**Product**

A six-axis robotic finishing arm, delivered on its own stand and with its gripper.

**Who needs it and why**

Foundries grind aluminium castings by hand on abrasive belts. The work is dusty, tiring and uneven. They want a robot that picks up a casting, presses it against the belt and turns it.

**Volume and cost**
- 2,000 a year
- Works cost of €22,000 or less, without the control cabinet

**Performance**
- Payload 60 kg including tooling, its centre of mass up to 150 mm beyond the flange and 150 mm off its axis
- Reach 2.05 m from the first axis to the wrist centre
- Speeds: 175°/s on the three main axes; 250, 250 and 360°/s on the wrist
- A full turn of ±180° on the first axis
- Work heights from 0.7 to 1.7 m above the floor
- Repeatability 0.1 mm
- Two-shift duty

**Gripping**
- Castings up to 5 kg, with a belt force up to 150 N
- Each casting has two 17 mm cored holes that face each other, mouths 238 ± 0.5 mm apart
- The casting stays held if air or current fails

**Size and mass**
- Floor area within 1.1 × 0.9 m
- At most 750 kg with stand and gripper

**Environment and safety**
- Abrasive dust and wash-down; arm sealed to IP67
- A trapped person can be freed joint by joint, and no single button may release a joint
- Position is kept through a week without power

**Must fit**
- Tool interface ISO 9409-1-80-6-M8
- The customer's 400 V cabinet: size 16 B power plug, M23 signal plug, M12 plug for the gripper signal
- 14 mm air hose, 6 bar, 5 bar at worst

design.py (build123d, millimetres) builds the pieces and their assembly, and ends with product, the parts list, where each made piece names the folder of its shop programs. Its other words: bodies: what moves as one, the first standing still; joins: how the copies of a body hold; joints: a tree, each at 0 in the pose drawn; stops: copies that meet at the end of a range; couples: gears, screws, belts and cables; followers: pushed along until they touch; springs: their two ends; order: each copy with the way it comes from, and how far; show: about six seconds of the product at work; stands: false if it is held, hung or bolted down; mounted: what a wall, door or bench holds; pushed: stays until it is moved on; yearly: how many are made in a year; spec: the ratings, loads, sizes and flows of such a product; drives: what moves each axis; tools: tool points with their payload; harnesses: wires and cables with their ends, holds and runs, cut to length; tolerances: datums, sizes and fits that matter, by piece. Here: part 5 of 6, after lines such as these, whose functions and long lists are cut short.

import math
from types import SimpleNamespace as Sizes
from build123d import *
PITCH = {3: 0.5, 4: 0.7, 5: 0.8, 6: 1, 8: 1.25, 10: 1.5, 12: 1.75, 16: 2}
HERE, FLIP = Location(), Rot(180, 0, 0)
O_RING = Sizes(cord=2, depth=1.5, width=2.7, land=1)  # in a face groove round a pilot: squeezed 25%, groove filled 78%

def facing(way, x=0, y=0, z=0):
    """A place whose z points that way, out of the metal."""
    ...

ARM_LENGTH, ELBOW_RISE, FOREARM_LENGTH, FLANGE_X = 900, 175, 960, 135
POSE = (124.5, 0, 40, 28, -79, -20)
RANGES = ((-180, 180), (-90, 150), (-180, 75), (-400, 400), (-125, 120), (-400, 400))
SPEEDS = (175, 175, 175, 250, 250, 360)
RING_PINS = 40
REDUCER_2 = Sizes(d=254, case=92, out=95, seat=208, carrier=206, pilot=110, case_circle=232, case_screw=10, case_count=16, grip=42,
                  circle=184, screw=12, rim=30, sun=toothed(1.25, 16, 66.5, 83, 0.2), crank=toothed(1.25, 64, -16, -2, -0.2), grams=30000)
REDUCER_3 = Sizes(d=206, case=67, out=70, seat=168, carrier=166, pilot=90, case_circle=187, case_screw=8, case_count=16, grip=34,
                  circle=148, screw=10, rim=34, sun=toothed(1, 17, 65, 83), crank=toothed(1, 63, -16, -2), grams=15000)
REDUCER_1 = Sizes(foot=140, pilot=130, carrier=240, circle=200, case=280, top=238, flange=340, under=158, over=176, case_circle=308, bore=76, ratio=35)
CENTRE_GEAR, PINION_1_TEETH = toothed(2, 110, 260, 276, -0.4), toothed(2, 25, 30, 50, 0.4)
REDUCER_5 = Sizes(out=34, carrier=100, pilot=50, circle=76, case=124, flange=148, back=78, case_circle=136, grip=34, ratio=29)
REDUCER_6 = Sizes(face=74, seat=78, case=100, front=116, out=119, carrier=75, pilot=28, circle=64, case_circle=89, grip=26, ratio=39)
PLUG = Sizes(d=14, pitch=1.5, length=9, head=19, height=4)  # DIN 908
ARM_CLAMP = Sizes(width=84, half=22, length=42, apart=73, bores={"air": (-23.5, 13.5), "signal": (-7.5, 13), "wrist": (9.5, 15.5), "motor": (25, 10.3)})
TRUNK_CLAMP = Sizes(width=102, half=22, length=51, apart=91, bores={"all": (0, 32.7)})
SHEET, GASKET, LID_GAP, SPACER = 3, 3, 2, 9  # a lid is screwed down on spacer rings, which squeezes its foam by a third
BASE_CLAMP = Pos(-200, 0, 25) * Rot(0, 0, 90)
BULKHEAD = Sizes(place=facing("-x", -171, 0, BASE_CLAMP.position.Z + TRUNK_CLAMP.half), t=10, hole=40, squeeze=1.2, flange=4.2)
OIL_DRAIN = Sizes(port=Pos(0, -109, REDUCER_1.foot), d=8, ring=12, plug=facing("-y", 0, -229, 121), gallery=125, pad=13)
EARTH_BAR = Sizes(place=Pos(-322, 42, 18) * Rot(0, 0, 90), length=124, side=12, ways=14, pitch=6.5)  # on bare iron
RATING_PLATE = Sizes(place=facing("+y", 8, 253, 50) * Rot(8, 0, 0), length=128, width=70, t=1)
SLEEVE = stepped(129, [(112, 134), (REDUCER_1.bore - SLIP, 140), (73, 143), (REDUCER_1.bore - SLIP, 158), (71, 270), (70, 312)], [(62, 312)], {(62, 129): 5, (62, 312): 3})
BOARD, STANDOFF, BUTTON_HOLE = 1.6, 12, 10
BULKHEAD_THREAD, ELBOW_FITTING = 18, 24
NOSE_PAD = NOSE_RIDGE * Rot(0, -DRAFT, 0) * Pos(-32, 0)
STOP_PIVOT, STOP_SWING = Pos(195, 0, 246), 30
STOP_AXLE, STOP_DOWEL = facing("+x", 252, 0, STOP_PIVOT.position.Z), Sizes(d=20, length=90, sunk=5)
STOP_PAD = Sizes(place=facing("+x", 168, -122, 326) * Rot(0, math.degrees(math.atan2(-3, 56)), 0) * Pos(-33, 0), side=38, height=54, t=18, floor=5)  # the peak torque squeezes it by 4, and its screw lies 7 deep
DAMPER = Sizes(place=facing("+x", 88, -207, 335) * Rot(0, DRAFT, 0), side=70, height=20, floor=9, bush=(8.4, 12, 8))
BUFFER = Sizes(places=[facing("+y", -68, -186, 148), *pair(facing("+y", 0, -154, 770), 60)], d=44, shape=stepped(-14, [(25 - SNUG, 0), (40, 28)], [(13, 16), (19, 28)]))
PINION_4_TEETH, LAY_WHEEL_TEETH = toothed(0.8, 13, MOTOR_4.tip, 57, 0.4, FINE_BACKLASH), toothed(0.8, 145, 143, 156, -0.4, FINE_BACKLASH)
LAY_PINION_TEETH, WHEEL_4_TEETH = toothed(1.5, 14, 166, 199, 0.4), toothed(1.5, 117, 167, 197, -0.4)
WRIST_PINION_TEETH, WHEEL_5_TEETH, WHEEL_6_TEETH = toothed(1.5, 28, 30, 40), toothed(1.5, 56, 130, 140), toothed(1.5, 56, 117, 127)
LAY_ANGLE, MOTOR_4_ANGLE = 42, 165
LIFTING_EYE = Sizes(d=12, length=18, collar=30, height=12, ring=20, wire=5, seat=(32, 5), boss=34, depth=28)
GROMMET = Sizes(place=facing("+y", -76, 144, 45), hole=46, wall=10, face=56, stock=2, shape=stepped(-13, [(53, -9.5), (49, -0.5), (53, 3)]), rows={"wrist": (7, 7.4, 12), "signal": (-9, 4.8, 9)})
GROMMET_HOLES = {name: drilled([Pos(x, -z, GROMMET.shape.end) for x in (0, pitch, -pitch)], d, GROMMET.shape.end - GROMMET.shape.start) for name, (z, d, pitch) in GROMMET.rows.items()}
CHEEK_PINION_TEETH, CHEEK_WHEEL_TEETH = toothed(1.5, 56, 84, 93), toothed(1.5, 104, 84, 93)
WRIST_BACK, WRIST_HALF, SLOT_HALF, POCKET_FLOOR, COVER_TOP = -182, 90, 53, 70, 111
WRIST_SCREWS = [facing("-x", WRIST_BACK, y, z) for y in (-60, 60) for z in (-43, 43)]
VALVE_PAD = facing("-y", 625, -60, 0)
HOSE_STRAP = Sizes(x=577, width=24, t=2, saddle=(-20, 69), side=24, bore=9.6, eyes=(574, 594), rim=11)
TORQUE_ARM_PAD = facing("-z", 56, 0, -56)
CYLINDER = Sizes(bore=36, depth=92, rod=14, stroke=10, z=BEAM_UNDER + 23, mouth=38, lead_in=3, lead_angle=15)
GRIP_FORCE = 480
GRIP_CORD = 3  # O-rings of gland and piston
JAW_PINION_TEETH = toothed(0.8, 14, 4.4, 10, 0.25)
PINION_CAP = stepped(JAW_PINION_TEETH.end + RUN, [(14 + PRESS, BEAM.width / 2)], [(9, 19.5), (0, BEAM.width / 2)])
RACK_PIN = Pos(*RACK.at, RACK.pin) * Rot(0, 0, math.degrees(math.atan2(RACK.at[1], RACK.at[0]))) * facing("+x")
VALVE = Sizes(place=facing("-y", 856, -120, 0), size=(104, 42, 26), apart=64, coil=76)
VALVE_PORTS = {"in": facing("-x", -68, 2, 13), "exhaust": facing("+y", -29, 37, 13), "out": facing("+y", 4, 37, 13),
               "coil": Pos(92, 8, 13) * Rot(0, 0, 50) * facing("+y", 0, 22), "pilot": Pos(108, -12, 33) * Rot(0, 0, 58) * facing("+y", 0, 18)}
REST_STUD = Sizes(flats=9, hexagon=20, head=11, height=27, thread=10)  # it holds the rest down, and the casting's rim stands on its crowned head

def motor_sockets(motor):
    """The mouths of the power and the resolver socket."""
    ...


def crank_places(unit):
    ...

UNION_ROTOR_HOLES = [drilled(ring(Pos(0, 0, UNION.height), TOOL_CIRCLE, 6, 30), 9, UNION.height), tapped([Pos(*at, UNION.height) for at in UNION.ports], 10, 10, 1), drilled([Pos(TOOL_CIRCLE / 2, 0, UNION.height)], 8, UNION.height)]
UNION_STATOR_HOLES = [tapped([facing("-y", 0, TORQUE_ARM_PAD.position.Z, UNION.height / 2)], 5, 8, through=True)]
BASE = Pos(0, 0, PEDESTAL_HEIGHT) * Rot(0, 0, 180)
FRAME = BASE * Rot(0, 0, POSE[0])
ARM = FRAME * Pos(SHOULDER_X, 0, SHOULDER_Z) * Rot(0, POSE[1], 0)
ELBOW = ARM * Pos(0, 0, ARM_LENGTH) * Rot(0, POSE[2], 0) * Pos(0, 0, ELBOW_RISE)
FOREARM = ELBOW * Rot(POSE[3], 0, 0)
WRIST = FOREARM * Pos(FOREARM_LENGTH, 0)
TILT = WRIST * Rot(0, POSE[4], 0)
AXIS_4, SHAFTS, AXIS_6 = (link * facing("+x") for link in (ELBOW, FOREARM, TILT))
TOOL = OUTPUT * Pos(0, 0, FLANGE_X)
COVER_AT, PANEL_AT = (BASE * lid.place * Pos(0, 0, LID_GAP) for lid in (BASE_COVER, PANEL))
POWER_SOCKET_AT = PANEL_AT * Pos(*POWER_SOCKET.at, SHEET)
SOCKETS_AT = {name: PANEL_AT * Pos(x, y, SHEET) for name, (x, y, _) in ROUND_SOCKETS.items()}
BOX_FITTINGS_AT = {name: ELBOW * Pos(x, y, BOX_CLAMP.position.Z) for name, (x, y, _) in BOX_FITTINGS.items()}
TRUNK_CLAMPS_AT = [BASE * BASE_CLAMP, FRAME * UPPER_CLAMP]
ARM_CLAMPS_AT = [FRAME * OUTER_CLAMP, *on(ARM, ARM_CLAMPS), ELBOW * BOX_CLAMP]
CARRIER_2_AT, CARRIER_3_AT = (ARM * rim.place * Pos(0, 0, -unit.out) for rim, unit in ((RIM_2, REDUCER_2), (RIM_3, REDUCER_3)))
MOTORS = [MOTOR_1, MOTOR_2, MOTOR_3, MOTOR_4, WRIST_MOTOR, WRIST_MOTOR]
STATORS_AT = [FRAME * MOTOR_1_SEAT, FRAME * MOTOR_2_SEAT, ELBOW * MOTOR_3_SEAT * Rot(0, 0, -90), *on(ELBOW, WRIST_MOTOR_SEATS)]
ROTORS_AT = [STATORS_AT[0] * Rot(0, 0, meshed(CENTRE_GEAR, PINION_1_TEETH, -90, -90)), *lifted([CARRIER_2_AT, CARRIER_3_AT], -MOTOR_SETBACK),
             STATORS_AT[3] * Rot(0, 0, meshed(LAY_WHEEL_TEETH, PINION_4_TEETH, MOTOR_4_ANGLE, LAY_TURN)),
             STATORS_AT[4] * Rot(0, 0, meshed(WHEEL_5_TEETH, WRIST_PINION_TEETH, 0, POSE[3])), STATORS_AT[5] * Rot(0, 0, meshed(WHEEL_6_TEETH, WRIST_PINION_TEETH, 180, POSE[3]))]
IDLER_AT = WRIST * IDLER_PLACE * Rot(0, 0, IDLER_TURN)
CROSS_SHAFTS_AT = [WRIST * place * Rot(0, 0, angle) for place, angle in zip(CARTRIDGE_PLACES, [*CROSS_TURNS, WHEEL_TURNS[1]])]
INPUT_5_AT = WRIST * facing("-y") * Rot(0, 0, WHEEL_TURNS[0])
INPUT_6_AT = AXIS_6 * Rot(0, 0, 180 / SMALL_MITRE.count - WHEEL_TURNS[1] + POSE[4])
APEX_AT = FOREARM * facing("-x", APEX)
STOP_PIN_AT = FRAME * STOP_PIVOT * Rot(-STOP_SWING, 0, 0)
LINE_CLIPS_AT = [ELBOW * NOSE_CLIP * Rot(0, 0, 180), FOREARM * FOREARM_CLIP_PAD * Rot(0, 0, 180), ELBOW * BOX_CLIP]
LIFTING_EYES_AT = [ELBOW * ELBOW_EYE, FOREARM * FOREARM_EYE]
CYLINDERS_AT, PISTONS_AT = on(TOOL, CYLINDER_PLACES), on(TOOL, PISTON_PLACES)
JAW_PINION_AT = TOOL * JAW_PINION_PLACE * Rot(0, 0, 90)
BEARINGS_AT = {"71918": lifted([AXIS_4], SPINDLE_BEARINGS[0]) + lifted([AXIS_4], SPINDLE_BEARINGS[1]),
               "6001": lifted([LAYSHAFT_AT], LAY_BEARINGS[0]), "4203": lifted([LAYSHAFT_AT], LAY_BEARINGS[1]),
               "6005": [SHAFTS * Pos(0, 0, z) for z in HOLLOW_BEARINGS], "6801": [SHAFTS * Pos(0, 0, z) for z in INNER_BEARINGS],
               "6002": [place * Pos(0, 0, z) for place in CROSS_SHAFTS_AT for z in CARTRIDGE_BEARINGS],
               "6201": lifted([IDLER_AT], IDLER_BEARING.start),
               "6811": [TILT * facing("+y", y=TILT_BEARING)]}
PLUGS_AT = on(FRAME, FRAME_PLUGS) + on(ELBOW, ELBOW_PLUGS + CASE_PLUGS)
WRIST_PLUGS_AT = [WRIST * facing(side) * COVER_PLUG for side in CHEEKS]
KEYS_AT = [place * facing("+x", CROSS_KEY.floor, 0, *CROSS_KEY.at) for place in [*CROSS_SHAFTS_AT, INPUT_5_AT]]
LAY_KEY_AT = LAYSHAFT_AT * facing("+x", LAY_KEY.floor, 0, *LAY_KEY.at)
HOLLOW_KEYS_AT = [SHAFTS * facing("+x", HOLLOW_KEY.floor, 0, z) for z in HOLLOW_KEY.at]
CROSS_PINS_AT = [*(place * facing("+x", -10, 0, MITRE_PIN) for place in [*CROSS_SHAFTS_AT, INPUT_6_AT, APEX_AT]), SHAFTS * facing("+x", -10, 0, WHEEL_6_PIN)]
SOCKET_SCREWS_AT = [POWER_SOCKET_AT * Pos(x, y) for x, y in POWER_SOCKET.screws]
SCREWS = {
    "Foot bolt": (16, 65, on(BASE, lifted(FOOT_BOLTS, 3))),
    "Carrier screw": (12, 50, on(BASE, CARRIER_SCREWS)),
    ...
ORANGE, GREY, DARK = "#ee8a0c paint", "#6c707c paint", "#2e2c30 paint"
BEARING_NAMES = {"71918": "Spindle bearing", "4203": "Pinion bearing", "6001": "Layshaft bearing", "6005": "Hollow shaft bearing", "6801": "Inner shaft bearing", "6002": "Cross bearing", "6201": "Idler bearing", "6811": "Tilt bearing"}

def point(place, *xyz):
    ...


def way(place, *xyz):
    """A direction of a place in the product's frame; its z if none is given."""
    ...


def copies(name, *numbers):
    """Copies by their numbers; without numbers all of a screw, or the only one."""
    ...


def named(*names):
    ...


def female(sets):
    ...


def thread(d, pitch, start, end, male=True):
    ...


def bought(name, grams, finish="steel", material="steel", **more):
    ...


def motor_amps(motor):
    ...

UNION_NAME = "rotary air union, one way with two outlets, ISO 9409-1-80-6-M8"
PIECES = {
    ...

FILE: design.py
    "Cross pin": bought("spring pin ISO 8752 4x20", 1.5), "Dowel": bought("diamond locating pin 6 x 16, shank p6, head 5.97", 3), "Case dowel": {"bought": "ISO2338 8x24"}, "Case diamond pin": bought("diamond locating pin 8 x 24, shank p6, head g6", 7), "Tool dowel": {"bought": "ISO2338 8x50"},
    "Stop dowel": bought("hardened pull dowel ISO 8735 20 m6 x 90", 220, ORANGE), "Foot washer": {"bought": "ISO7089 M16"}, "Damper washer": {"bought": "ISO7089 M8"},
    "Socket nut": {"bought": "ISO10511 M4"}, "Clamp nut": {"bought": "ISO7040 M6"},
    "Pinion 1 washer": bought("washer DIN 440 R 11", 19), "Wrist pinion washer": bought("washer DIN 440 R 6.6", 5), "Guide sleeve": bought("hardened guide sleeve 17 x 25 x 17.5", 36),
    "Sleeve seal": bought("radial shaft seal 70 x 85 x 8", 25, "black rubber", "rubber FKM"), "Nose seal": bought("radial shaft seal 140 x 160 x 12", 90, "black rubber", "rubber FKM"),
    **{name: bought("screw plug DIN 908 M14x1.5 with seal", 13, "blackened steel", threads=thread(PLUG.d, PLUG.pitch, 0, -PLUG.length)) for name in ("Oil plug", "Wrist plug", "Access plug", "Drain plug")},
    "Tilt seal": bought("radial shaft seal 55 x 72 x 7", 18, "black rubber", "rubber FKM"),
    "Preload shim": bought("precision shim ring 90 x 100 x 1", 12), "Spacer ring": bought("spacer ring 6.4 x 9 x 2", 0.5),
    "Stop washer": bought("rubber washer 20 x 34 x 3", 2.2, "black rubber", "rubber NBR"),
    "Buffer": bought("buffer 40 x 28, polyurethane bonded on a steel core with a 25 spigot", 150, ORANGE), "Damper bush": bought("spacer bush 8.4 x 12 x 8", 4),
    "Grommet": bought("slit cable seal IP68, six ways, for a 46 hole", 30, "black rubber", "rubber NBR"), "Bulkhead grommet": bought("slit cable seal IP68 with potting compound, for a 40 hole", 25, "black rubber", "rubber NBR"),
    "Button cap": bought("sealing cap for a push button", 1, "black rubber", "silicone"),
    "Standoff": {"bought": f"STANDOFF M3x{STANDOFF}"},  # the blind kind, closed to the outside
    "Battery": bought("rechargeable lithium-ion battery pack 7.2 V 4 Ah with fuse and protection, in a case with two ears", 160, "blue plastic", "ABS"),
    "Lifting eye": bought("swivel lifting eye M12, 500 kg in any direction", 200, ORANGE, threads=thread(LIFTING_EYE.d, PITCH[12], 0, -LIFTING_EYE.length)),
    "Power socket": bought("heavy-duty panel socket size 16 B with flange gasket and leading earth contact, modules of 6 poles 40 A and 16 poles 16 A, 500 V", 260, "aluminium", "aluminium"),
    "Signal socket": bought("M23 panel socket, 12 poles", 50, "chrome", "brass", threads=thread(20, 1.5, 0, -BULKHEAD_THREAD)),
    "User socket": bought("M12 panel feed-through, 4 poles", 30, "chrome", "brass", threads=thread(16, 1.5, 0, -BULKHEAD_THREAD)),
    "User outlet": bought("M12 angled panel feed-through, 4 poles", 40, "chrome", "brass", threads=thread(16, 1.5, 0, -BULKHEAD_THREAD)),
    "Air inlet": bought("push-in bulkhead fitting 14 mm", 50, "chrome", "brass", threads=thread(20, 1.5, 0, -BULKHEAD_THREAD)),
    "Air outlet": bought("push-in bulkhead elbow 14 to 6 mm", 70, "chrome", "brass", threads=thread(20, 1.5, 0, -BULKHEAD_THREAD)),
    "Large lock nut": bought("lock nut M20x1.5", 6, "chrome", "brass", threads=thread(20, 1.5, 4, 0, False)), "Small lock nut": bought("lock nut M16x1.5", 5, "chrome", "brass", threads=thread(16, 1.5, 4, 0, False)),
    "Valve": bought("3/2 solenoid valve G1/8, normally closed, 24 V 3 W, with push-in fittings, ducted exhaust and pilot exhaust", 340, "aluminium", "aluminium"),
    "Union stator": bought(UNION_NAME, 250, "aluminium", "aluminium", threads=female(UNION_STATOR_HOLES)), "Union rotor": bought(UNION_NAME, 650, "aluminium", "aluminium", threads=female(UNION_ROTOR_HOLES)),
    "Long fitting": bought("long push-in fitting M10x1, 6 mm", 35, "chrome", "brass", threads=thread(10, 1, 0, -7)), "Push fitting": bought("push-in fitting M5, 6 mm", 9, "chrome", "brass", threads=thread(5, PITCH[5], 0, -4)),
    "Breather": bought("sintered breather plug M5", 1.5, "chrome", "brass", threads=thread(5, PITCH[5], 0, -4)),
    "Rest stud": bought("crowned support pin M5, 27 high", 17, "zinc steel", threads=thread(5, PITCH[5], 0, -REST_STUD.thread)),
    "Cylinder O-ring": {"bought": f"ORING 31x{GRIP_CORD}", "material": "rubber NBR"}, "Sleeve O-ring": {"bought": f"ORING {SLEEVE.outer[2][0]}x{O_RING.cord}", "material": "rubber NBR"},
    "Rod seal": bought("pneumatic U-cup lip seal 14 x 22 x 5", 2, "black rubber", "rubber NBR"), "Rest pad": bought("rubber block 22 x 24 x 14", 9, "black rubber", "rubber NBR"),
    "Gland circlip": bought("circlip DIN 472 38 x 1.5", 4, material="spring steel", flexible=True), "Bearing circlip": bought("circlip DIN 472 47 x 1.75", 6, material="spring steel", flexible=True),
    "Idler circlip": bought("circlip DIN 472 32 x 1.2", 2, material="spring steel", flexible=True), "Stud circlip": bought("circlip DIN 471 12 x 1", 0.5, material="spring steel", flexible=True),
    "Hollow shaft seal": bought("radial shaft seal 25 x 40 x 7", 10, "black rubber", "rubber FKM"), "Inner shaft seal": bought("radial shaft seal 12 x 21 x 5, two lips", 2, "black rubber", "rubber FKM"),
    "V-ring": bought("V-ring VA 70", 12, "black rubber", "rubber NBR"), "Mitre shim": bought("precision shim ring 25 x 32 x 1", 2.5),
    "Layshaft key": bought("parallel key DIN 6885 A 6x6x25", 7), "Layshaft shim": bought("shim ring DIN 988 17x24x1", 2), "Washer": {"bought": "ISO7089 M10", "finish": ORANGE}, "Arm dowel": bought("diamond locating pin 10 x 24, shank p6, head g6", 12),
    "Stop collar": bought("polyurethane sleeve 32 x 42 x 35, 95 Shore A", 25, "black rubber", "rubber"), "Stop pad": bought("stop pad 38 x 54 x 18, polyurethane bonded on a steel plate", 80, ORANGE),
    "Earth bar": bought("brass earth bar, 14 ways to 6 mm2", 130, "brass", "brass"),
    "Inner shaft shim": bought("precision shim ring 18 x 21 x 1", 0.7),
    "Drain O-ring": {"bought": f"ORING {OIL_DRAIN.ring}x{O_RING.cord}", "material": "rubber NBR"},
    "Rod wiper": bought("metal-cased wiper 14 x 20 x 3", 2, "black rubber", "rubber NBR"),
    "Wear ring": bought("slit piston guide ring 36 x 33 x 4", 1, "grey plastic", "PTFE", flexible=True),
    "Rack pin": bought("spring pin ISO 8752 2x10", 0.2), "Line clip": bought("rubber-lined clip DIN 3016 12 x 15", 12, "zinc steel"),
    "Box grommet": bought("open rubber grommet for a 50 hole", 9, "black rubber", "rubber NBR"), "Air elbow": bought("push-in stem elbow 6 mm", 14, "chrome", "brass"),
    "Hose strap": bought("rubber tension strap 24 x 420 with two hose eyes", 50, "black rubber", "rubber NBR"),
}
for painted in ("Gear case screw", "Rear cover screw", "Wrist cover screw", "Wrist screw", "Shoulder screw", "Elbow screw", "Arm clamp screw", "Clamp nut", "Cable box screw", "Stop pad screw", "Wrist plug"):
    PIECES[painted]["finish"] = ORANGE
for black in ("Case 1 screw", "Foot bolt", "Torque arm screw", "Tool screw"):
    PIECES[black]["finish"] = "blackened steel"

for bright in ("Damper screw", "Gauge screw", "Beam screw", "Rest screw", "Tip screw"):
    PIECES[bright]["finish"] = "zinc steel"

STATORS = named("Motor 1 stator", "Motor 2 stator", "Motor 3 stator", "Motor 4 stator") + copies("Wrist motor stator", 1, 2)
ROTORS = [name.replace("stator", "rotor") for name in STATORS]
MOTOR_O_RINGS = copies("Main motor O-ring", 1, 2) + copies("Motor 3 O-ring") + copies("Wrist motor O-ring", 1, 2, 3)
COVER_SPACERS, PANEL_SPACERS, REAR_SPACERS = (copies("Spacer ring", *numbers) for numbers in (range(1, 7), range(7, 15), range(15, 22)))
CASE_WASHERS, WRIST_WASHERS, BUTTON_CAPS = copies("Washer", *range(1, 9)), copies("Washer", *range(9, 13)), copies("Button cap", *range(1, 8))
BODIES = {
    "base": named("Base"),
    "frame": named("Frame", "Reducer 1 case", "Case 1 screw", "Sleeve seal", "Stop dowel", "Stop pad", "Stop pad screw", *copies("Stop washer", 1, 2), "Gauge bracket", "Gauge screw", "Zero mark", "Cable guard", *STATORS[:2], "Main motor screw",
                   "Reducer 1 O-ring", "Reducer 2 O-ring", *MOTOR_O_RINGS[:2], "Cable mast", "Mast screw",
                   "Reducer 2 case", "Case 2 screw", *copies("Oil plug", 1, 2, 3, 4, 5), *copies("Trunk clamp", 3, 4), *copies("Trunk clamp screw", 3, 4), *copies("Arm clamp", 1, 2), *copies("Arm clamp screw", 1, 2)),
    "lower arm": named("Lower arm", "Reducer 2 carrier", "Reducer 3 carrier", "Shoulder screw", "Elbow screw", "Damper", "Damper bush", "Damper washer", "Damper screw", *copies("Buffer", 1, 2, 3), "Buffer screw",
                       *copies("Arm dowel", 1, 2), *copies("Arm clamp", 3, 4, 5, 6), *copies("Arm clamp screw", 3, 4, 5, 6)),
    "elbow": named("Elbow housing", "Reducer 3 case", "Case 3 screw", *STATORS[2:], "Motor 3 screw", "Wrist motor screw", "Rear cover", "Rear cover screw", "Grommet", "Cable tray", "Cable box", "Cable box screw",
                   "Gear case", "Gear case screw", *copies("Nose seal", 1, 2), "User outlet", "Air outlet", "Large lock nut-3", "Small lock nut-2", "Case dowel", "Case diamond pin",
                   *copies("Oil plug", 6, 7, 8, 9), *copies("Arm clamp", 7, 8), *copies("Arm clamp screw", 7, 8), "Layshaft bearing outer", "Pinion bearing outer", *copies("Spindle bearing outer", 1, 2),
                   "Reducer 3 O-ring", *MOTOR_O_RINGS[2:], "Lifting eye-1", *copies("Line clip", 1, 3), *copies("Clip screw", 1, 3), "Box grommet", "Air elbow", "Rear gasket", *REAR_SPACERS, *copies("Clamp nut", 1, 2), *CASE_WASHERS),
    "forearm": named("Forearm", "Spindle", "Preload shim", "Spindle screw", "Wheel 4", "Wheel 4 screw", "Wrist body", "Wrist screw", "Reducer 5 case", "Case 5 screw", "Cartridge screw", *copies("Cartridge shim", 1, 2, 3), "Wrist cover screw", "Tilt bearing inner",
                     "Valve bracket", "Valve bracket screw", "Valve", "Valve screw", "Line clip-2", "Clip screw-2", "Hose strap", "Lifting eye-2", "Right wrist cover", "Left wrist cover", "Idler stud", "Idler bearing inner", "Stud circlip", *copies("Dowel", 1, 2, 3), *copies("Wrist plug", 1, 2), *copies("Cartridge", 1, 2, 3),
                     *copies("Spindle bearing inner", 1, 2), *copies("Hollow shaft bearing outer", 1, 2), *copies("Cross bearing outer", *range(1, 7)), *copies("Hollow shaft seal", 1, 2), "Bearing circlip", *WRIST_WASHERS),
    "tilt": named("Tilt housing", "Reducer 5 output", "Tilt screw", "Tilt bearing outer", "Tilt seal", "Reducer 6 case", "Reducer 6 shim", "Case 6 screw", "Torque arm", "Torque arm screw", "Union stator"),
    "flange": named("Tool flange", "Reducer 6 output", "Flange screw", "Dowel-4", "Union rotor", "Tool dowel", "Tool plate", "Tool screw", "Work rest", "Rest screw", "Gripper post", "Post screw",
                    "Gripper beam", "Beam screw", "Rest stud", "Rest pad", "Pinion cap", *copies("Cylinder O-ring", 3, 4),
                    *(copy for name in ("Push fitting", "Breather", "Grip spring", "Gland", "Rod seal", "Rod wiper", "Long fitting", "Gland circlip") for copy in copies(name, 1, 2))),
    "stop pin": named("Stop pin", "Stop collar"),
    "centre gear": named("Reducer 1 centre gear"),
    "rotor 1": named(ROTORS[0], "Pinion 1", "Pinion 1 washer", "Pinion 1 screw"),
    "rotor 2": named(ROTORS[1], "Pinion 2", "Pinion 2 screw"),
    "rotor 3": named(ROTORS[2], "Pinion 3", "Pinion 3 screw"),
    "rotor 4": named(ROTORS[3], "Pinion 4", "Pinion 4 screw"),
    **{f"rotor {4 + k}": [ROTORS[3 + k], f"Wrist pinion-{k}", f"Wrist pinion washer-{k}", f"Wrist pinion screw-{k}"] for k in (1, 2)},
    **{f"crank {axis}{letter}": [f"Reducer {axis} crank-{k}"] for axis in (2, 3) for k, letter in enumerate("abc", 1)},
    "layshaft": named("Layshaft", "Lay wheel", "Layshaft key", "Layshaft shim", "Layshaft bearing inner", "Pinion bearing inner"),
    "hollow shaft": named("Hollow shaft", "Wheel 5", "Hollow mitre gear", *copies("Mitre shim", 1, 2), "Inner shaft shim", "Inner shaft seal", *copies("Hollow shaft key", 1, 2), *copies("Hollow shaft bearing inner", 1, 2), *copies("Inner shaft bearing outer", 1, 2)),
    "inner shaft": named("Inner shaft", "Rear journal", "Front journal", "Wheel 6", "Small mitre gear-4", *copies("Cross pin", 5, 6), *copies("Inner shaft bearing inner", 1, 2)),
    "input 5": named("Reducer 5 input", "Cheek wheel", "Key-4"),
    "idler": named("Idler", "Idler bearing outer", "Idler circlip"),
    "input 6": named("Reducer 6 input", "Small mitre gear-3", "Cross pin-4"),
    "jaw pinion": named("Jaw pinion"),
    **{f"jaw {k}": [f"{name}-{k}" for name in ("Piston", "Cylinder O-ring", "Wear ring", "Jaw rack", "Rack pin", "Grip tip", "Tip screw")] for k in (1, 2)},
}
CROSS_SHAFTS = {"cross shaft 5": ("Large mitre gear-1", "Cheek pinion-1"), "cross shaft 6": ("Small mitre gear-1", "Side gear-1"), "pivot shaft": ("Small mitre gear-2", "Side gear-2")}
for n, (shaft_name, gears) in enumerate(CROSS_SHAFTS.items(), 1):
    BODIES[shaft_name] = [f"Cross shaft-{n}", *gears, f"Key-{n}", f"Shim-{n}", f"Bearing spacer-{n}", f"Cross pin-{n}", *copies("Cross bearing inner", 2 * n - 1, 2 * n)]


def hinge(name, carrier, place, moves=None, **more):
    return {"name": name, "type": "hinge", "on": carrier, "moves": moves or name, "at": point(place, 0, 0), "axis": way(place), **more}


LINKS = ["base", "frame", "lower arm", "elbow", "forearm", "tilt", "flange"]
AXES_AT = [FRAME * Pos(0, 0, REDUCER_1.over), ARM * facing("+y"), ARM * facing("+y", z=ARM_LENGTH), AXIS_4, WRIST * facing("+y"), TOOL]
JOINTS = [
    *(hinge(f"axis {k + 1}", LINKS[k], AXES_AT[k], LINKS[k + 1], range=[end - POSE[k] for end in RANGES[k]]) for k in range(6)),
    hinge("stop pin", "frame", FRAME * STOP_PIVOT * facing("+x"), range=[0, 2 * STOP_SWING], holds_by=["Stop washer-1", "Stop pin-1"]),
    hinge("centre gear", "base", BASE * Pos(0, 0, REDUCER_1.top)),
    *(hinge(f"rotor {k + 1}", "frame" if k < 2 else "elbow", place) for k, place in enumerate(ROTORS_AT)),
    *(hinge(f"crank {axis}{letter}", "lower arm", at * place) for axis, at, unit in ((2, CARRIER_2_AT, REDUCER_2), (3, CARRIER_3_AT, REDUCER_3)) for letter, place in zip("abc", crank_places(unit))),
    hinge("layshaft", "elbow", BEARINGS_AT["6001"][0]),
    hinge("hollow shaft", "forearm", APEX_AT), hinge("inner shaft", "forearm", APEX_AT),
    *(hinge(name, "forearm", place) for name, place in zip(CROSS_SHAFTS, CROSS_SHAFTS_AT)),
    hinge("idler", "forearm", BEARINGS_AT["6201"][0]), hinge("input 5", "forearm", INPUT_5_AT * Pos(0, 0, POCKET_FLOOR)), hinge("input 6", "tilt", INPUT_6_AT),
    *({**hinge(f"jaw {k}", "flange", place, range=[-CYLINDER.stroke, 0]), "type": "slide"} for k, place in enumerate(CYLINDERS_AT, 1)),
    hinge("jaw pinion", "flange", JAW_PINION_AT * Pos(0, 0, PINION_CAP.start + 4)),
]


def couple(follows, drive, ratio, *between, **more):
    return {"follows": follows, "drive": drive, "ratio": ratio, "between": named(*between), **more}


RATIO_2, RATIO_3 = (1 + RING_PINS * unit.crank.count / unit.sun.count for unit in (REDUCER_2, REDUCER_3))
CHEEK_RATIO, SHAFT_RATIO = CHEEK_WHEEL_TEETH.count / CHEEK_PINION_TEETH.count, WHEEL_5_TEETH.count / WRIST_PINION_TEETH.count
RACK_FEED = math.radians(JAW_PINION_TEETH.module * JAW_PINION_TEETH.count / 2)  # mm a degree
# Motor turns to one of the axis: 154, 161, 149.2, 93.2, 107.7 and 78
COUPLES = [
    couple("centre gear", "axis 1", REDUCER_1.ratio + 1, "Reducer 1 centre gear", "Reducer 1 case", unit=True),
    couple("rotor 1", "axis 1", REDUCER_1.ratio * CENTRE_GEAR.count / PINION_1_TEETH.count, "Pinion 1", "Reducer 1 centre gear"),
    *(couple(f"crank {axis}{letter}", f"axis {axis}", sense * RING_PINS, f"Reducer {axis} crank-{k}", f"Reducer {axis} {output}", unit=True)
      for axis, sense, output in ((2, 1, "carrier"), (3, -1, "case")) for k, letter in enumerate("abc", 1)),
    couple("rotor 2", "axis 2", -RATIO_2, "Pinion 2", "Reducer 2 crank"),
    couple("rotor 3", "axis 3", RATIO_3, "Pinion 3", "Reducer 3 crank"),
    couple("layshaft", "axis 4", -WHEEL_4_TEETH.count / LAY_PINION_TEETH.count, "Layshaft", "Wheel 4"),
    couple("rotor 4", "layshaft", -LAY_WHEEL_TEETH.count / PINION_4_TEETH.count, "Pinion 4", "Lay wheel"),
    couple("input 5", "axis 5", REDUCER_5.ratio, "Reducer 5 input", "Reducer 5 output", unit=True),
    couple("cross shaft 5", "input 5", -CHEEK_RATIO, "Cheek pinion", "Cheek wheel"),
    couple("hollow shaft", "cross shaft 5", -1, "Hollow mitre gear", "Large mitre gear"),
    couple("rotor 5", "hollow shaft", SHAFT_RATIO, "Wrist pinion-1", "Wheel 5"),
    couple("input 6", "axis 6", -REDUCER_6.ratio, "Reducer 6 input", "Reducer 6 output", unit=True),
    couple("pivot shaft", "input 6", -1, "Small mitre gear-2", "Small mitre gear-3"),
    couple("idler", "pivot shaft", -1, "Idler", "Side gear-2"),
    couple("cross shaft 6", "idler", -1, "Side gear-1", "Idler"),
    couple("inner shaft", "cross shaft 6", -1, "Small mitre gear-4", "Small mitre gear-1"),
    couple("rotor 6", "inner shaft", SHAFT_RATIO, "Wrist pinion-2", "Wheel 6"),
    couple("jaw pinion", "jaw 1", 1 / RACK_FEED, "Jaw pinion", "Jaw rack-1"),
    couple("jaw 2", "jaw pinion", RACK_FEED, "Jaw rack-2", "Jaw pinion"),
]
TORQUES = ((1700, 4400), (3250, 5900), (1300, 2900), (280, 560), (240, 500), (120, 240))  # holding, peak: motor x ratio x efficiency, or the reducer's limit
DRIVES = [{"joint": f"axis {k + 1}", "by": [STATORS[k], ROTORS[k]], "rated": rated, "peak": peak, "speed": SPEEDS[k], "brake": True, **({"with": f"axis {k}"} if k > 3 else {})} for k, (rated, peak) in enumerate(TORQUES)]
DRIVES += [{"joint": "jaw 1", "by": ["Gland-1", "Piston-1"], "rated": GRIP_FORCE, "peak": GRIP_FORCE, "speed": 100}]  # both cylinders, joined by the racks

# What is pressed into or onto each piece. Where a bought ring, pin, seal or standoff is drawn at its seat's size, its own tolerance gives the grip
PRESSED = {
    "Pedestal top": copies("Guide sleeve", 1, 2), "Base cover": copies("Standoff", *range(1, 7), 13, 14), "Connector panel": copies("Standoff", *range(7, 13)),
    "Frame": named("Sleeve seal"), "Cable sleeve": named("V-ring-1"), "Lower arm": copies("Arm dowel", 1, 2), "Motor 4 rotor": ["Pinion 4-1"],
    "Gear case": named(*copies("Nose seal", 1, 2), *copies("Spindle bearing outer", 1, 2), "Case dowel", "Case diamond pin"),
    "Layshaft": named("Lay wheel", "Layshaft bearing inner", "Pinion bearing inner"), "Spindle": ["Dowel-1", *copies("Spindle bearing inner", 1, 2)],
    "Wheel 4": ["Hollow shaft seal-1"], "Forearm": ["Hollow shaft seal-2", "Dowel-2"], "Wrist body": named("Dowel-3", "Idler stud"), "Reducer 6 output": ["Dowel-4"], "Tool flange": named("Tool dowel"),
    "Hollow shaft": named("Inner shaft seal", *copies("Hollow shaft bearing inner", 1, 2)), **{f"Gland-{k}": [f"Rod seal-{k}", f"Rod wiper-{k}"] for k in (1, 2)},
    "Gripper beam": named("Pinion cap"), **{f"Piston-{k}": [f"Rack pin-{k}"] for k in (1, 2)},
    "Inner shaft": named("Rear journal", "Front journal"), "Rear journal": ["Cross pin-6", "Inner shaft bearing inner-1"], "Front journal": ["Cross pin-5", "Inner shaft bearing inner-2"],
    "Reducer 5 input": named("Cheek wheel"), "Reducer 6 input": ["Cross pin-4"], "Tilt housing": named("Tilt bearing outer", "Tilt seal"),
    "Idler stud": named("Idler bearing inner"), "Idler": named("Idler bearing outer"),
    **{f"Cartridge-{k}": copies("Cross bearing outer", 2 * k - 1, 2 * k) for k in (1, 2, 3)},
    **{f"Cross shaft-{k}": [gears[1], f"Cross pin-{k}", *copies("Cross bearing inner", 2 * k - 1, 2 * k)] for k, gears in enumerate(CROSS_SHAFTS.values(), 1)},
}
PEDESTAL_WALLS = copies("Pedestal front", 1, 2) + copies("Pedestal side", 1, 2)
JOINS = [
    *([copy, *named(host), "press"] for host, guests in PRESSED.items() for copy in guests),
    *([wall, plate, "weld"] for wall in PEDESTAL_WALLS for plate in named("Pedestal foot", "Pedestal top")),  # MAG seams, ground flush outside
    *([front, side, "weld"] for front in PEDESTAL_WALLS[:2] for side in PEDESTAL_WALLS[2:]),
    ["Rating plate-1", "Base-1", "glue"], ["Zero mark-1", "Frame-1", "glue"], ["Grommet-1", "Elbow housing-1", "snap"], ["Bulkhead grommet-1", "Base-1", "snap"],
    ["Box grommet-1", "Cable box-1", "snap"], ["Air elbow-1", "Air outlet-1", "press"],
    *([copy, "Hollow shaft-1", "glue"] for copy in named("Hollow mitre gear", "Wheel 5", "Inner shaft bearing outer-2")),  # retaining compound; keys carry the torque
    ["Stop dowel-1", "Frame-1", "glue"],  # retaining compound, as m6 in H7 may be loose
    ["Hose strap-1", "Forearm-1", "tie"], ["Stop collar-1", "Stop pin-1", "glue"], ["Rest pad-1", "Work rest-1", "glue"], ["Button guard-1", "Connector panel-1", "glue"],
    *([cap, "Connector panel-1", "snap"] for cap in BUTTON_CAPS), ["Bearing circlip-1", "Forearm-1", "snap"], *([clip, "Gripper beam-1", "snap"] for clip in copies("Gland circlip", 1, 2)),
    ["Idler circlip-1", "Idler-1", "snap"], ["Stud circlip-1", "Idler stud-1", "snap"],
]


def put(place, travel, *names):
    """A step of assembly: the copies come in along the place's z, from its -z side if travel is negative."""
    return {"put": named(*names), "from": way(place, 0, 0, travel), "travel": abs(travel)}


def led_in(names, link, *moves):
    """A step with several straight moves in a link's frame, from the place outward."""
    return {"put": names, "path": [[round(a - b, 3) for a, b in zip(point(link, *move), point(link, 0, 0))] for move in moves]}


def drive_in(name, first=1, last=None):
    _, length, places = SCREWS[name]
    return put(places[first - 1], length + 2, *copies(name, *range(first, (last or len(places)) + 1)))


def group(name, first, *steps):
    return {"group": name, "steps": [{"put": named(*first)}, *steps]}


def bearing(size, k, travel):
    return put(BEARINGS_AT[size][k - 1], travel, f"{BEARING_NAMES[size]} inner-{k}", f"{BEARING_NAMES[size]} outer-{k}")


def plugs(*numbers):
    return [put(PLUGS_AT[k - 1], 12, f"Oil plug-{k}") for k in numbers]


def motor_steps(k, pinion, *fixing):
    """Motor k gets its O-ring and pinion on the bench, and goes into its pilot."""
    at = ROTORS_AT[k - 1]
    return [group(f"motor {k}", [STATORS[k - 1], ROTORS[k - 1]], *(put(at, 60, name) for name in (MOTOR_O_RINGS[k - 1], pinion, *fixing))), put(at, -170 if k < 4 else -290, f"@motor {k}")]


def cartridge_steps(k):
    """The first bearing is pressed on by its inner ring, then in by its outer ring; a flat tool presses both rings of the second, with the shaft on an anvil."""
    at, (mitre, _) = CROSS_SHAFTS_AT[k - 1], list(CROSS_SHAFTS.values())[k - 1]
    return [group(f"shaft of cartridge {k}", [f"Cross shaft-{k}"], bearing("6002", 2 * k - 1, 60), put(at, 50, f"Bearing spacer-{k}")),
            group(f"cartridge {k}", [f"Cartridge-{k}"], put(at, -70, f"@shaft of cartridge {k}"), bearing("6002", 2 * k, 25), put(at, -20, mitre),
                  put(CROSS_PINS_AT[k - 1], 30, f"Cross pin-{k}"), put(at, 20, f"Shim-{k}"), put(KEYS_AT[k - 1], 10, f"Key-{k}")),
            put(at, 30, f"Cartridge shim-{k}"), put(at, 90, f"@cartridge {k}"), drive_in("Cartridge screw", 4 * k - 3, 4 * k)]


def cylinder_steps(k):
    """A press holds the gland in against the spring while its circlip is set."""
    at = CYLINDERS_AT[k - 1]
    return [put(at, 100, f"Grip spring-{k}"),
            group(f"piston {k}", [f"Piston-{k}"], put(at, 60, f"Cylinder O-ring-{k}"), put(at, -40, f"Wear ring-{k}", f"Jaw rack-{k}"), put(PISTONS_AT[k - 1] * RACK_PIN, 15, f"Rack pin-{k}")), put(at, 120, f"@piston {k}"),
            group(f"gland {k}", [f"Gland-{k}"], put(at, -15, f"Rod seal-{k}", f"Cylinder O-ring-{k + 2}"), put(at, 10, f"Rod wiper-{k}")), put(at, 45, f"@gland {k}"), put(at, 20, f"Gland circlip-{k}"),
            put(at, 10, f"Grip tip-{k}"), drive_in("Tip screw", k, k)]


def close_clamp(name, places, k):
    return put(places[k - 1], 20, f"{name}-{2 * k}")


PANEL_NUTS = ("Large lock nut-1", "Large lock nut-2", "Small lock nut-1")
ORDER = [
    {"put": named("Pedestal foot")}, put(HERE, 50, *PEDESTAL_WALLS[:2]), put(HERE, 600, *PEDESTAL_WALLS[2:]), put(HERE, 50, "Pedestal top"), put(HERE, 20, *copies("Guide sleeve", 1, 2)),
    group("turntable", ["Frame"], put(FRAME, -60, *copies("Stop washer", 1, 2)), group("stop pin", ["Stop pin"], put(STOP_PIN_AT, 40, "Stop collar")), put(STOP_PIN_AT, -100, "@stop pin"), put(FRAME * STOP_AXLE, 90, "Stop dowel"),
          put(BASE, -130, "Sleeve seal"), put(BASE, -10, "Reducer 1 O-ring"), put(BASE, -120, "Reducer 1 case", "Reducer 1 carrier", "Reducer 1 centre gear"), drive_in("Case 1 screw"),
          group("base", ["Base"], put(BASE, 10, "Drain O-ring"), put(BASE * OIL_DRAIN.plug, 12, "Drain plug")), put(BASE, -100, "@base"), drive_in("Carrier screw"),
          group("sleeve", ["Cable sleeve"], put(BASE, 180, "Sleeve O-ring"), put(BASE, -200, "Sleeve liner"), drive_in("Liner screw")), put(BASE, -320, "@sleeve"), drive_in("Sleeve screw"),
          led_in(["V-ring-1"], FRAME, (0, 0, 25), (-200, 0, 0)), put(BASE, -20, "Bottom plate"), drive_in("Bottom screw")),
    put(BASE, 50, "@turntable"), put(BASE, 110, *copies("Foot washer", *range(1, 7))),
    *(led_in(copies("Foot bolt", *numbers), BASE, (0, 0, 70), (x, y, 0)) for numbers, x, y in (((1, 2), 300, 0), ((3, 5), 0, 300), ((4, 6), 0, -300))), put(BASE * RATING_PLATE.place, 10, "Rating plate"),
    put(FRAME * STOP_PAD.place, 20, "Stop pad"), drive_in("Stop pad screw"), put(FRAME * NOSE_PAD, 60, "Gauge bracket", "Zero mark"), drive_in("Gauge screw"),
    put(CARRIER_2_AT, 10, "Reducer 2 O-ring"), put(CARRIER_2_AT, 120, "Reducer 2 case", "Reducer 2 carrier", *copies("Reducer 2 crank", 1, 2, 3)), drive_in("Case 2 screw"),
    *plugs(1, 2, 3, 4, 5), *motor_steps(2, "Pinion 2", "Pinion 2 screw"), drive_in("Main motor screw", 5, 8),
    group("lower arm", ["Lower arm"], put(ARM * BUFFER.places[0], 20, *copies("Buffer", 1, 2, 3), *copies("Arm dowel", 1, 2)), drive_in("Buffer screw"),
          *(put(ARM * DAMPER.place, 20, name) for name in ("Damper", "Damper bush", "Damper washer")), drive_in("Damper screw")),
    put(CARRIER_2_AT, 100, "@lower arm"), drive_in("Shoulder screw"),
    group("elbow", ["Elbow housing"], put(CARRIER_3_AT, 10, "Reducer 3 O-ring"), put(CARRIER_3_AT, 40, "Reducer 3 case", "Reducer 3 carrier", *copies("Reducer 3 crank", 1, 2, 3)), drive_in("Case 3 screw"),
          *plugs(6, 7, 9), *motor_steps(3, "Pinion 3", "Pinion 3 screw"), drive_in("Motor 3 screw")),
    put(CARRIER_3_AT, -90, "@elbow"), drive_in("Elbow screw"),
    put(AXIS_4, 120, "Cable tray"),
    group("cable box", ["Cable box"], put(ELBOW, 25, "Air outlet", "User outlet", "Box grommet", "Arm clamp-7"), put(ELBOW, -20, "Large lock nut-3", "Small lock nut-2"), put(ELBOW, -25, "Air elbow")),
    put(AXIS_4, 60, "@cable box"),
    led_in(copies("Cable box screw"), ELBOW, (20, 0, 0), (0, 0, -30), (400, 0, 0)),
    put(TRUNK_CLAMPS_AT[1], 20, "Cable mast"), drive_in("Mast screw"), put(TRUNK_CLAMPS_AT[1], 20, "Trunk clamp-3"),
    *(put(ARM_CLAMPS_AT[k], 20, f"Arm clamp-{2 * k + 1}") for k in range(3)), put(BASE, 200, "Earth bar"), put(BASE, 200, "Earth screw"), put(PANEL_AT, 10, "Panel gasket"),
    # The harnesses are drawn in here, and the slit grommets go over them
    put(BASE * BULKHEAD.place, 215, "Bulkhead grommet"), put(ELBOW * GROMMET.place, 20, "Grommet"), led_in(["Trunk clamp-1"], BASE, (0, 0, 20), (-220, 0, 0)),
    led_in(["Trunk clamp-2"], BASE, (0, 0, 20), (-220, 0, 0)), led_in(copies("Trunk clamp screw", 1, 2), BASE, (0, 0, 200), (-400, 0, 0)),
    led_in(copies("Access plug", 1, 2), BASE, (0, 0, 100), (-400, 0, 0)),
    close_clamp("Trunk clamp", TRUNK_CLAMPS_AT, 2), drive_in("Trunk clamp screw", 3, 4), *(close_clamp("Arm clamp", ARM_CLAMPS_AT, k) for k in range(1, 5)), put(ARM_CLAMPS_AT[0], 50, "Cable guard"),
    *(drive_in("Arm clamp screw", 2 * k - 1, 2 * k) for k in range(1, 5)), put(ELBOW, -15, *copies("Clamp nut", 1, 2)),
    *motor_steps(1, "Pinion 1", "Pinion 1 washer", "Pinion 1 screw"), drive_in("Main motor screw", 1, 4),
    group("forearm drive", ["Gear case"], put(AXIS_4, 30, "Nose seal-1"), put(AXIS_4, 20, "Nose seal-2"),
          group("forearm tube", ["Forearm"], put(SHAFTS, -15, "Dowel-2"), put(SHAFTS, -30, "Spindle"), drive_in("Spindle screw"), bearing("71918", 2, -135), put(SHAFTS, 30, "Hollow shaft seal-2")),
          # Both bearings of the spindle are pressed by their inner rings. The case is at 80 C, 0.16 wider, so that the outer rings slide in
          put(SHAFTS, 180, "@forearm tube"), bearing("71918", 1, -115), put(SHAFTS, -100, "Dowel-1", "Preload shim"),
          group("layshaft", ["Layshaft"], put(LAY_KEY_AT, 10, "Layshaft key"), put(SHAFTS, -60, "Lay wheel"), bearing("6001", 1, -15), put(SHAFTS, 20, "Layshaft shim"), bearing("4203", 1, 20)),
          # Layshaft and wheel 4 are meshed in a fixture, and go in together
          group("last stage", ["Wheel 4"], put(SHAFTS, -25, "Hollow shaft seal-1"), put(AXIS_4 * Rot(0, 0, LAY_ANGLE) * facing("+x"), 20, "@layshaft")), put(SHAFTS, -110, "@last stage"), drive_in("Wheel 4 screw"),
          # Each bearing goes onto its shaft from the near end, by its inner ring
          group("hollow shaft", ["Hollow shaft"], put(SHAFTS, -15, "Inner shaft seal"), put(SHAFTS, 40, "Mitre shim-2"), bearing("6005", 2, 40), put(SHAFTS, 25, "Mitre shim-1")),
          put(SHAFTS, 670, "@hollow shaft"), put(SHAFTS, 30, "Bearing circlip"), bearing("6005", 1, -80), put(HOLLOW_KEYS_AT[0], 10, "Hollow shaft key-1"), put(SHAFTS, -70, "Wheel 5"),
          put(HOLLOW_KEYS_AT[1], 10, "Hollow shaft key-2"), put(SHAFTS, 25, "Hollow mitre gear"),
          group("inner shaft", ["Inner shaft"], put(SHAFTS, -30, "Rear journal"), put(SHAFTS, 30, "Front journal"), bearing("6801", 2, 25), put(SHAFTS, 20, "Small mitre gear-4"), put(CROSS_PINS_AT[4], 25, "Cross pin-5")),
          put(SHAFTS, 30, "Inner shaft shim"), put(SHAFTS, 730, "@inner shaft"), bearing("6801", 1, -35), put(SHAFTS, -30, "Wheel 6"), put(CROSS_PINS_AT[5], 25, "Cross pin-6"),
          put(SHAFTS, -20, "Case dowel", "Case diamond pin"), *plugs(8)),
    put(SHAFTS, 120, "@forearm drive"), put(SHAFTS, 20, *CASE_WASHERS), drive_in("Gear case screw"),
    *motor_steps(4, "Pinion 4", "Pinion 4 screw"), *motor_steps(5, "Wrist pinion-1", "Wrist pinion washer-1", "Wrist pinion screw-1"), *motor_steps(6, "Wrist pinion-2", "Wrist pinion washer-2", "Wrist pinion screw-2"),
    drive_in("Wrist motor screw"),
    group("wrist", ["Wrist body"], put(SHAFTS, -15, "Dowel-3"),
          group("reducer 6", ["Reducer 6 case", "Reducer 6 output", "Reducer 6 input"], put(AXIS_6, -20, "Small mitre gear-3"), put(CROSS_PINS_AT[3], 25, "Cross pin-4")),
          group("tilt", ["Tilt housing"], bearing("6811", 1, 20), put(TILT * facing("+y"), 15, "Tilt seal"), put(AXIS_6, 10, "Reducer 6 shim"), put(AXIS_6, 70, "@reducer 6"), drive_in("Case 6 screw")), put(AXIS_6, 160, "@tilt"),
          put(INPUT_5_AT, 70, "Reducer 5 case", "Reducer 5 output", "Reducer 5 input"), drive_in("Case 5 screw"), drive_in("Tilt screw"), put(KEYS_AT[3], 10, "Key-4"),
          *cartridge_steps(1), *cartridge_steps(2), *cartridge_steps(3),
          put(INPUT_5_AT, 20, "Cheek pinion"), put(INPUT_5_AT, 20, "Cheek wheel"), put(IDLER_AT, 20, *copies("Side gear", 1, 2)), put(IDLER_AT, 45, "Idler stud"),
          group("idler", ["Idler"], bearing("6201", 1, -20), put(IDLER_AT, -10, "Idler circlip")), put(IDLER_AT, 20, "@idler"), put(IDLER_AT, 10, "Stud circlip"),
          put(INPUT_5_AT, 20, "Right wrist cover"), drive_in("Wrist cover screw", 1, 12), put(INPUT_5_AT, -20, "Left wrist cover"), drive_in("Wrist cover screw", 13, 24),
          *(put(place, 12, f"Wrist plug-{k}") for k, place in enumerate(WRIST_PLUGS_AT, 1)),
          put(TOOL, 15, "Dowel-4"), put(TOOL, 20, "Tool flange"), drive_in("Flange screw")),
    put(SHAFTS, 70, "@wrist"), *(led_in([copy], WRIST, (-42, 0, 0), (0, p.position.Y, p.position.Z)) for names in (WRIST_WASHERS, copies("Wrist screw")) for copy, p in zip(names, WRIST_SCREWS)),
    group("panel", ["Connector panel"], put(PANEL_AT, 15, *copies("Standoff", *range(7, 13)), *BUTTON_CAPS), put(PANEL_AT, 30, "Button guard", "Power socket", "Signal socket", "User socket", "Air inlet"),
          drive_in("Socket screw"), put(PANEL_AT, -20, *PANEL_NUTS, *copies("Socket nut", 1, 2, 3, 4)), put(PANEL_AT, -20, "Brake board"), drive_in("Board screw", 7, 12)),
    put(PANEL_AT, 10, *PANEL_SPACERS), put(PANEL_AT, 50, "@panel"), drive_in("Lid screw", 7, 14),
    group("base cover", ["Base cover"], put(COVER_AT, 15, *copies("Standoff", *range(1, 7), 13, 14)), put(COVER_AT, -20, "Measuring board", "Battery"), drive_in("Board screw", 1, 6), drive_in("Board screw", 13, 14)),
    put(COVER_AT, 10, "Cover gasket"), put(COVER_AT, 10, *COVER_SPACERS), put(COVER_AT, 50, "@base cover"), drive_in("Lid screw", 1, 6),
    put(AXIS_4, -10, "Rear gasket"), put(AXIS_4, -10, *REAR_SPACERS), put(AXIS_4, -30, "Rear cover"), drive_in("Rear cover screw"),
    put(TOOL, 15, "Tool dowel"), put(TOOL, 50, "Union rotor", "Union stator"), put(TILT * TORQUE_ARM_PAD, 60, "Torque arm"), drive_in("Torque arm screw"),
    group("gripper", ["Tool plate"], put(TOOL, 20, "Gripper post"), drive_in("Post screw")),
    put(TOOL, 20, "@gripper"), drive_in("Tool screw"), put(TOOL, 20, "Work rest"), drive_in("Rest screw"), put(TOOL, 15, "Rest stud"), put(TOOL, 30, "Rest pad"), put(TOOL, 35, *copies("Long fitting", 1, 2)),
    group("beam", ["Gripper beam"], *cylinder_steps(1), *cylinder_steps(2), put(JAW_PINION_AT, 25, "Jaw pinion"), put(JAW_PINION_AT, 20, "Pinion cap"),  # greased; both pistons lie on their glands
          put(TOOL, 10, *copies("Breather", 1, 2)), put(TOOL, -15, *copies("Push fitting", 1, 2))), put(TOOL, 20, "@beam"), drive_in("Beam screw"),
    *(step for k, place in enumerate(LINE_CLIPS_AT, 1) for step in (put(place, 20, f"Line clip-{k}"), drive_in("Clip screw", k, k))), {"put": named("Hose strap"), "in_place": "wound"},
    *(put(place, 25, f"Lifting eye-{k}") for k, place in enumerate(LIFTING_EYES_AT, 1)),
    put(FOREARM * VALVE_PAD, 30, "Valve bracket"), drive_in("Valve bracket screw"), put(FOREARM * VALVE_PAD, 20, "Valve"), drive_in("Valve screw"),
]

# ---------------------------------------------------------------- wiring
# The cabinet holds the six drives, the brake relay and the stop circuit, which cuts the drives and drops the brakes.
#   400 V, 3 phases, one drive an axis, 11.3 / 19.4 / 8.9 / 2.6 / 2.6 / 2.6 A      power socket > screened cores or cable > motor
#   Earth      the socket's leading contact > earth bar in the base > panel, each motor and each motor cable's screen
#   24 V 3.3 A, brakes      power socket > brake board (cabinet's relay, or fuse, enable button and axis button) > motor cable > coil > brake board > power socket
#   24 V release pack, from the box      power socket's pins 19 and 21, in place of the cabinet's plug > fuse, enable button and axis button
#   24 V 0.35 A and RS-485      signal socket > measuring board > 9 V and 3.3 V > two power amplifiers, 0.09 A of carrier each > resolver cable > resolver
#   7.2 V battery      fuse > measuring board, which counts turns while the cabinet is off, and charges the battery with 0.1 A while it is on
#   24 V 0.13 A, gripper output      user socket > user cable > user outlet > valve;  6 bar: air inlet > air outlet > valve > union > cylinders
# Motors 1 to 3 have loose fine-stranded cores, which bear 700 degrees of twist a metre, in sleeves lined with copper braid; a drain wire earths each
# The thin jacketed cables are of the kind that bears 360 degrees a metre each way
BRAKE_AMPS = (0.75, 0.75, 0.6, 0.4, 0.4, 0.4)
MOTOR_CORES, WRIST_CABLE = (4, 6, 2.5, 0.5, 0.5, 0.5), 7.6  # mm2 of phases and earth; diameter
STATIONS = ("drum", "shoulder", "arm", "box")
DRAWN_IN, PANEL_ON = "Panel gasket-1", "@panel"
MOTORS_ON = ("Main motor screw-1", DRAWN_IN, DRAWN_IN, *["Wrist motor screw-1"] * 3)


def end(on, by, place, z=0, **more):
    return {"on": on, "by": by, "at": point(place, 0, 0, z), "out": way(place), "row": way(place, 1, 0, 0), **more}


def via(link, *points):
    return [point(link, *p) for p in points]


def clamp_hold(copy, place, clamp, line):
    return {"by": copy, "at": point(place, clamp.bores[line][0], 0, clamp.half), "along": way(place, 0, 1, 0), "after": copy}


def arm_run(line, drop, shoulder, elbow):
    """A line's way from the mast down to the drum, in a loop over axis 2, up the arm's channel and in a loop over axis 3. A loop is its length and its points."""
    x = ARM_CLAMP.bores[line][0]
    behind = via(FRAME, (x / 4 - 4, -22 - x / 2, 738), (x - 55, -100 - x / 2, 728), (x - 97, -138 - x / 3, 598), (x - 108, -145, 470), (x - 112, -154, 262), (x - 72, -180, 207))
    channel = via(ARM, (0.8 * x, -284, 330), (0.8 * x, -284, 480))
    spans = ([drop, *behind], [shoulder[0], *via(FRAME, *shoulder[1:])], [544, *channel], [elbow[0], *via(ARM, *elbow[1:])])
    return ["frame", *(item for span, station in zip(spans, STATIONS) for item in (*span, f"{line} {station}"))]


def bay_holds(row):
    """Before the grommet the bundle parts for the three wrist motors, and each cable has its own hole."""
    places, along = [ELBOW * GROMMET.place * p for p in GROMMET_HOLES[row].places], way(ELBOW, 0, 1, 0)
    return {f"{row} bay": {"at": point(places[0], 0, 0, 45), "along": along},
            **{f"{row} {k}": {"by": "Grommet-1", "at": point(p, 0, 0, -8), "along": along, "after": "Grommet-1"} for k, p in enumerate(places, 4)}}


def strap_eye(k):
    return {"by": "Hose strap-1", "at": point(FOREARM, HOSE_STRAP.eyes[k], *HOSE_STRAP.saddle), "along": way(FOREARM, 0, 1, 0)}


def valve_end(port, by="fitting"):
    return end("Valve-1", by, FOREARM * VALVE.place * VALVE_PORTS[port])


def motor_ends(letter, socket, *plugs):
    return {f"{letter}{k + 1}": end(STATORS[k], plug, STATORS_AT[k] * motor_sockets(MOTORS[k])[socket], after=MOTORS_ON[k], keyed="by the length of its branch") for k, plug in enumerate(plugs)}


def inside(name):
    """The inner end of a socket of the panel."""
    return SOCKETS_AT[name] * Pos(0, 0, -BULKHEAD_THREAD) * FLIP


def outlet(name):
    """The two mouths of a fitting of the cable box: toward the clamp, and below."""
    return BOX_FITTINGS_AT[name] * facing("-y", 0, -ELBOW_FITTING, ARM_CLAMP.half), BOX_FITTINGS_AT[name] * Pos(0, 0, -BULKHEAD_THREAD) * FLIP

def motor_cores(k):
    """Net, size, colour and amps of each core, and its pin in the base."""
    axis, size = k + 1, MOTOR_CORES[k]
    return [*((f"{phase}{axis}", size, colour, motor_amps(MOTORS[k]), f"panel.{3 * k + pin}") for pin, (phase, colour) in enumerate(zip("UVW", ("brown", "black", "grey")), 1)),
            (f"PE{axis}", size, "green-yellow", 0, f"earth.{2 * axis + 1}"), (f"BRAKE{axis}", 0.5, "red", BRAKE_AMPS[k], f"brakes.{axis + 2}"),
            (f"RETURN{axis}", 0.5, "blue", BRAKE_AMPS[k], f"brakes.{axis + 10}"), (f"SCREEN{axis}", 0.5, "green", 0, f"earth.{2 * axis + 2}")]


def wrist_cable(k):
    cores = [[net, str(7 * (k - 3) + pin), str(pin), colour, amps] for pin, (net, _, colour, amps, _) in enumerate(motor_cores(k), 1)]
    return {"kind": f"7x{MOTOR_CORES[k]} screened torsion robot cable 600 V", "d": WRIST_CABLE, "from": "jackets", "to": f"m{k + 1}", "cores": cores}


def motor_wires(k):
    """From a main motor's plug, or from the end of a wrist cable's jacket. The thick cores run hottest in the bundle, and are insulated with PTFE."""
    return [[net + ">0V_BRAKE" * net.startswith("RETURN"), f"m{k + 1}.{pin}" if k < 3 else f"jackets.{7 * (k - 3) + pin}", to, f"{mm2} mm2 {colour} {'PTFE ' * (mm2 >= 4)}flex 600 V", amps]
            for pin, (net, mm2, colour, amps, to) in enumerate(motor_cores(k), 1)]


def signal_cable(kind, d, start, finish, nets, amps):
    colours = ("brown", "blue", "white", "black", "green", "yellow", "grey")
    return {"kind": kind, "d": d, "from": start, "to": finish, "cores": [[net, str(pin), str(pin), colour, amps] for pin, (net, colour) in enumerate(zip(nets, colours), 1)]}


def hose(name, d, start, finish, run):
    return {"name": name, "after": "Valve screw-1", "ends": {"a": start, "b": finish}, "runs": [["a", *run, "b"]], "cables": [{"kind": f"blue PU hose {d}x{d - 2}", "d": d, "from": "a", "to": "b"}]}


VALVE_NETS = ("RELEASE", "0V_USER")  # without current or air the gripper holds
HARNESSES = [
    # Motor cores, screened resolver cables and the air hose pass axis 1 as one braided bundle, which fills 38% of the liner; they part again over the mast
    {"name": "Robot harness", "after": DRAWN_IN,
     "ends": {"panel": end("Connector panel-1", "heavy-duty", POWER_SOCKET_AT * FLIP, 26, drawn="Power socket-1", amps=40, mm2=6, after=PANEL_ON, fitted_in_place=True),
              "brakes": {"board": "Brake board-1", "ref": "J1"},
              "jackets": {"by": "strip", "at": point(BASE * BASE_CLAMP, 0, TRUNK_CLAMP.length / 2 + 14, TRUNK_CLAMP.half), "along": way(BASE, 1, 0, 0)},
              "earth": end("Earth bar-1", "ferrule", BASE * EARTH_BAR.place * facing("-y", 0, -EARTH_BAR.side / 2, EARTH_BAR.side / 2), pitch=EARTH_BAR.pitch),
              "bond": {"on": "Socket nut-3", "by": "ring M4", "at": point(SOCKET_SCREWS_AT[2], 0, 0, -SHEET), "out": way(PANEL_AT, 0, -1, 0), "row": way(PANEL_AT, 0, 0, -1), "after": PANEL_ON},  # toothed
              **{f"r{k}": {"board": "Measuring board-1", "ref": f"J{k + 1}", "keyed": "by its axis's number on a sleeve"} for k in range(1, 7)},
              "user": end("User socket-1", "M12 4", inside("user")), "outlet": end("User outlet-1", "lead", outlet("user")[0]),
              "air in": end("Air inlet-1", "fitting", inside("air")), "air out": end("Air outlet-1", "fitting", outlet("air")[0]),
              **motor_ends("m", 0, "M23 8", "M40 8", "M17 7", *["Mini-Fit 2x4"] * 3), **motor_ends("s", 1, *["M12 8"] * 3, *["Micro-Fit 2x4"] * 3)},
     "holds": {**{name: clamp_hold(f"Trunk clamp-{2 * k + 2}", TRUNK_CLAMPS_AT[k], TRUNK_CLAMP, "all") for k, name in enumerate(("base", "frame"))},
               **{f"{line} {station}": clamp_hold(f"Arm clamp-{2 * k + 2}", ARM_CLAMPS_AT[k], ARM_CLAMP, line) for line in ARM_CLAMP.bores for k, station in enumerate(STATIONS)},
               **bay_holds("wrist"), **bay_holds("signal")},
     # The loop to the panel lets it be wired and serviced 150 off its seat
     "runs": [["jackets", 40, "base"], {"via": ["jackets", 290, *via(BASE, (-275, 30, 60), (-262, 88, 75), (-305, 95, 75), (-312, 45, 60)), "panel"], "cover": "ties"},
              {"via": ["jackets", 280, *via(BASE, (-270, -30, 66), (-275, -38, 98), (-300, 20, 115)), "brakes"], "cover": "ties"},
              ["jackets", 98, "earth"], ["jackets", 295, *via(BASE, (-270, 30, 78), (-265, 90, 95), (-320, 100, 110)), "bond"],
              *([f"r{k}", 240, "base"] for k in range(1, 7)), ["user", 170, "base"], ["air in", 184, "base"],
              {"via": ["base", 762, *via(BASE, (-62, 0, 56)), *via(FRAME, (0, 0, 140), (1, 0, 220), (3, 0, 300)), "frame"], "cover": "braid"},
              {"via": ["frame", 350, *via(FRAME, (15, 10, 712), (60, 45, 717), (70, 75, 660), (20, 83, 627)), "m1"], "cover": "orange sleeve"},
              {"via": ["frame", 365, *via(FRAME, (20, 0, 705), (65, 25, 695), (60, 70, 640), (0, 83, 598)), "s1"], "cover": "orange sleeve"},
              {"via": ["frame", 640, *via(FRAME, (-5, 12, 715), (-40, 55, 700), (-25, 58, 600), (20, 80, 490), (45, 115, 400), (75, 185, 366)), "m2"], "cover": "orange sleeve"},
              {"via": ["frame", 585, *via(FRAME, (-10, 0, 705), (-45, 25, 680), (-20, 45, 570), (38, 88, 495), (60, 130, 425), (86, 200, 425)), "s2"], "cover": "orange sleeve"},
              arm_run("air", 865, (558, (-36, -222, 370), (25, -270, 450), (105, -318, 520), (148, -326, 600)), (820, (-10, -342, 820), (-15, -378, 930), (-5, -368, 1025), (85, -280, 990), (190, -160, 810))),
              {"via": arm_run("signal", 850, (540, (-22, -203, 385), (30, -262, 470), (105, -320, 535), (160, -332, 600)), (700, (-6, -320, 845), (30, -290, 965), (125, -215, 965), (208, -128, 795))), "cover": "sleeve"},
              arm_run("wrist", 860, (532, (-8, -200, 385), (35, -252, 475), (105, -320, 545), (170, -342, 600)), (715, (10, -322, 845), (45, -288, 975), (135, -205, 975), (205, -118, 810))),
              {"via": arm_run("motor", 750, (530, (0, -218, 385), (35, -290, 475), (105, -352, 550), (170, -368, 600)), (735, (25, -326, 845), (58, -290, 985), (145, -195, 990), (205, -108, 825))), "cover": "sleeve"},
              ["air box", 66, "air out"], ["signal box", 97, "outlet"],
              # Motor 3's leads go down through the grommet, and lie in a service loop under the cable box
              {"via": ["motor box", 483, *via(ELBOW, (212, -20, -190), (198, 14, -196), (190, 8, -226), (192, -22, -252), (180, -60, -262), (156, -40, -272), (154, 30, -270), (146, 92, -238),
                                              (112, 112, -200), (82, 140, -178)), "m3"], "cover": "orange sleeve", "dressed": True},
              {"via": ["signal box", 545, *via(ELBOW, (240, 10, -186), (208, 34, -186), (192, 12, -221), (186, -28, -258), (164, -42, -276), (148, -10, -280), (146, 60, -266), (122, 122, -226)), "s3"], "cover": "orange sleeve"},
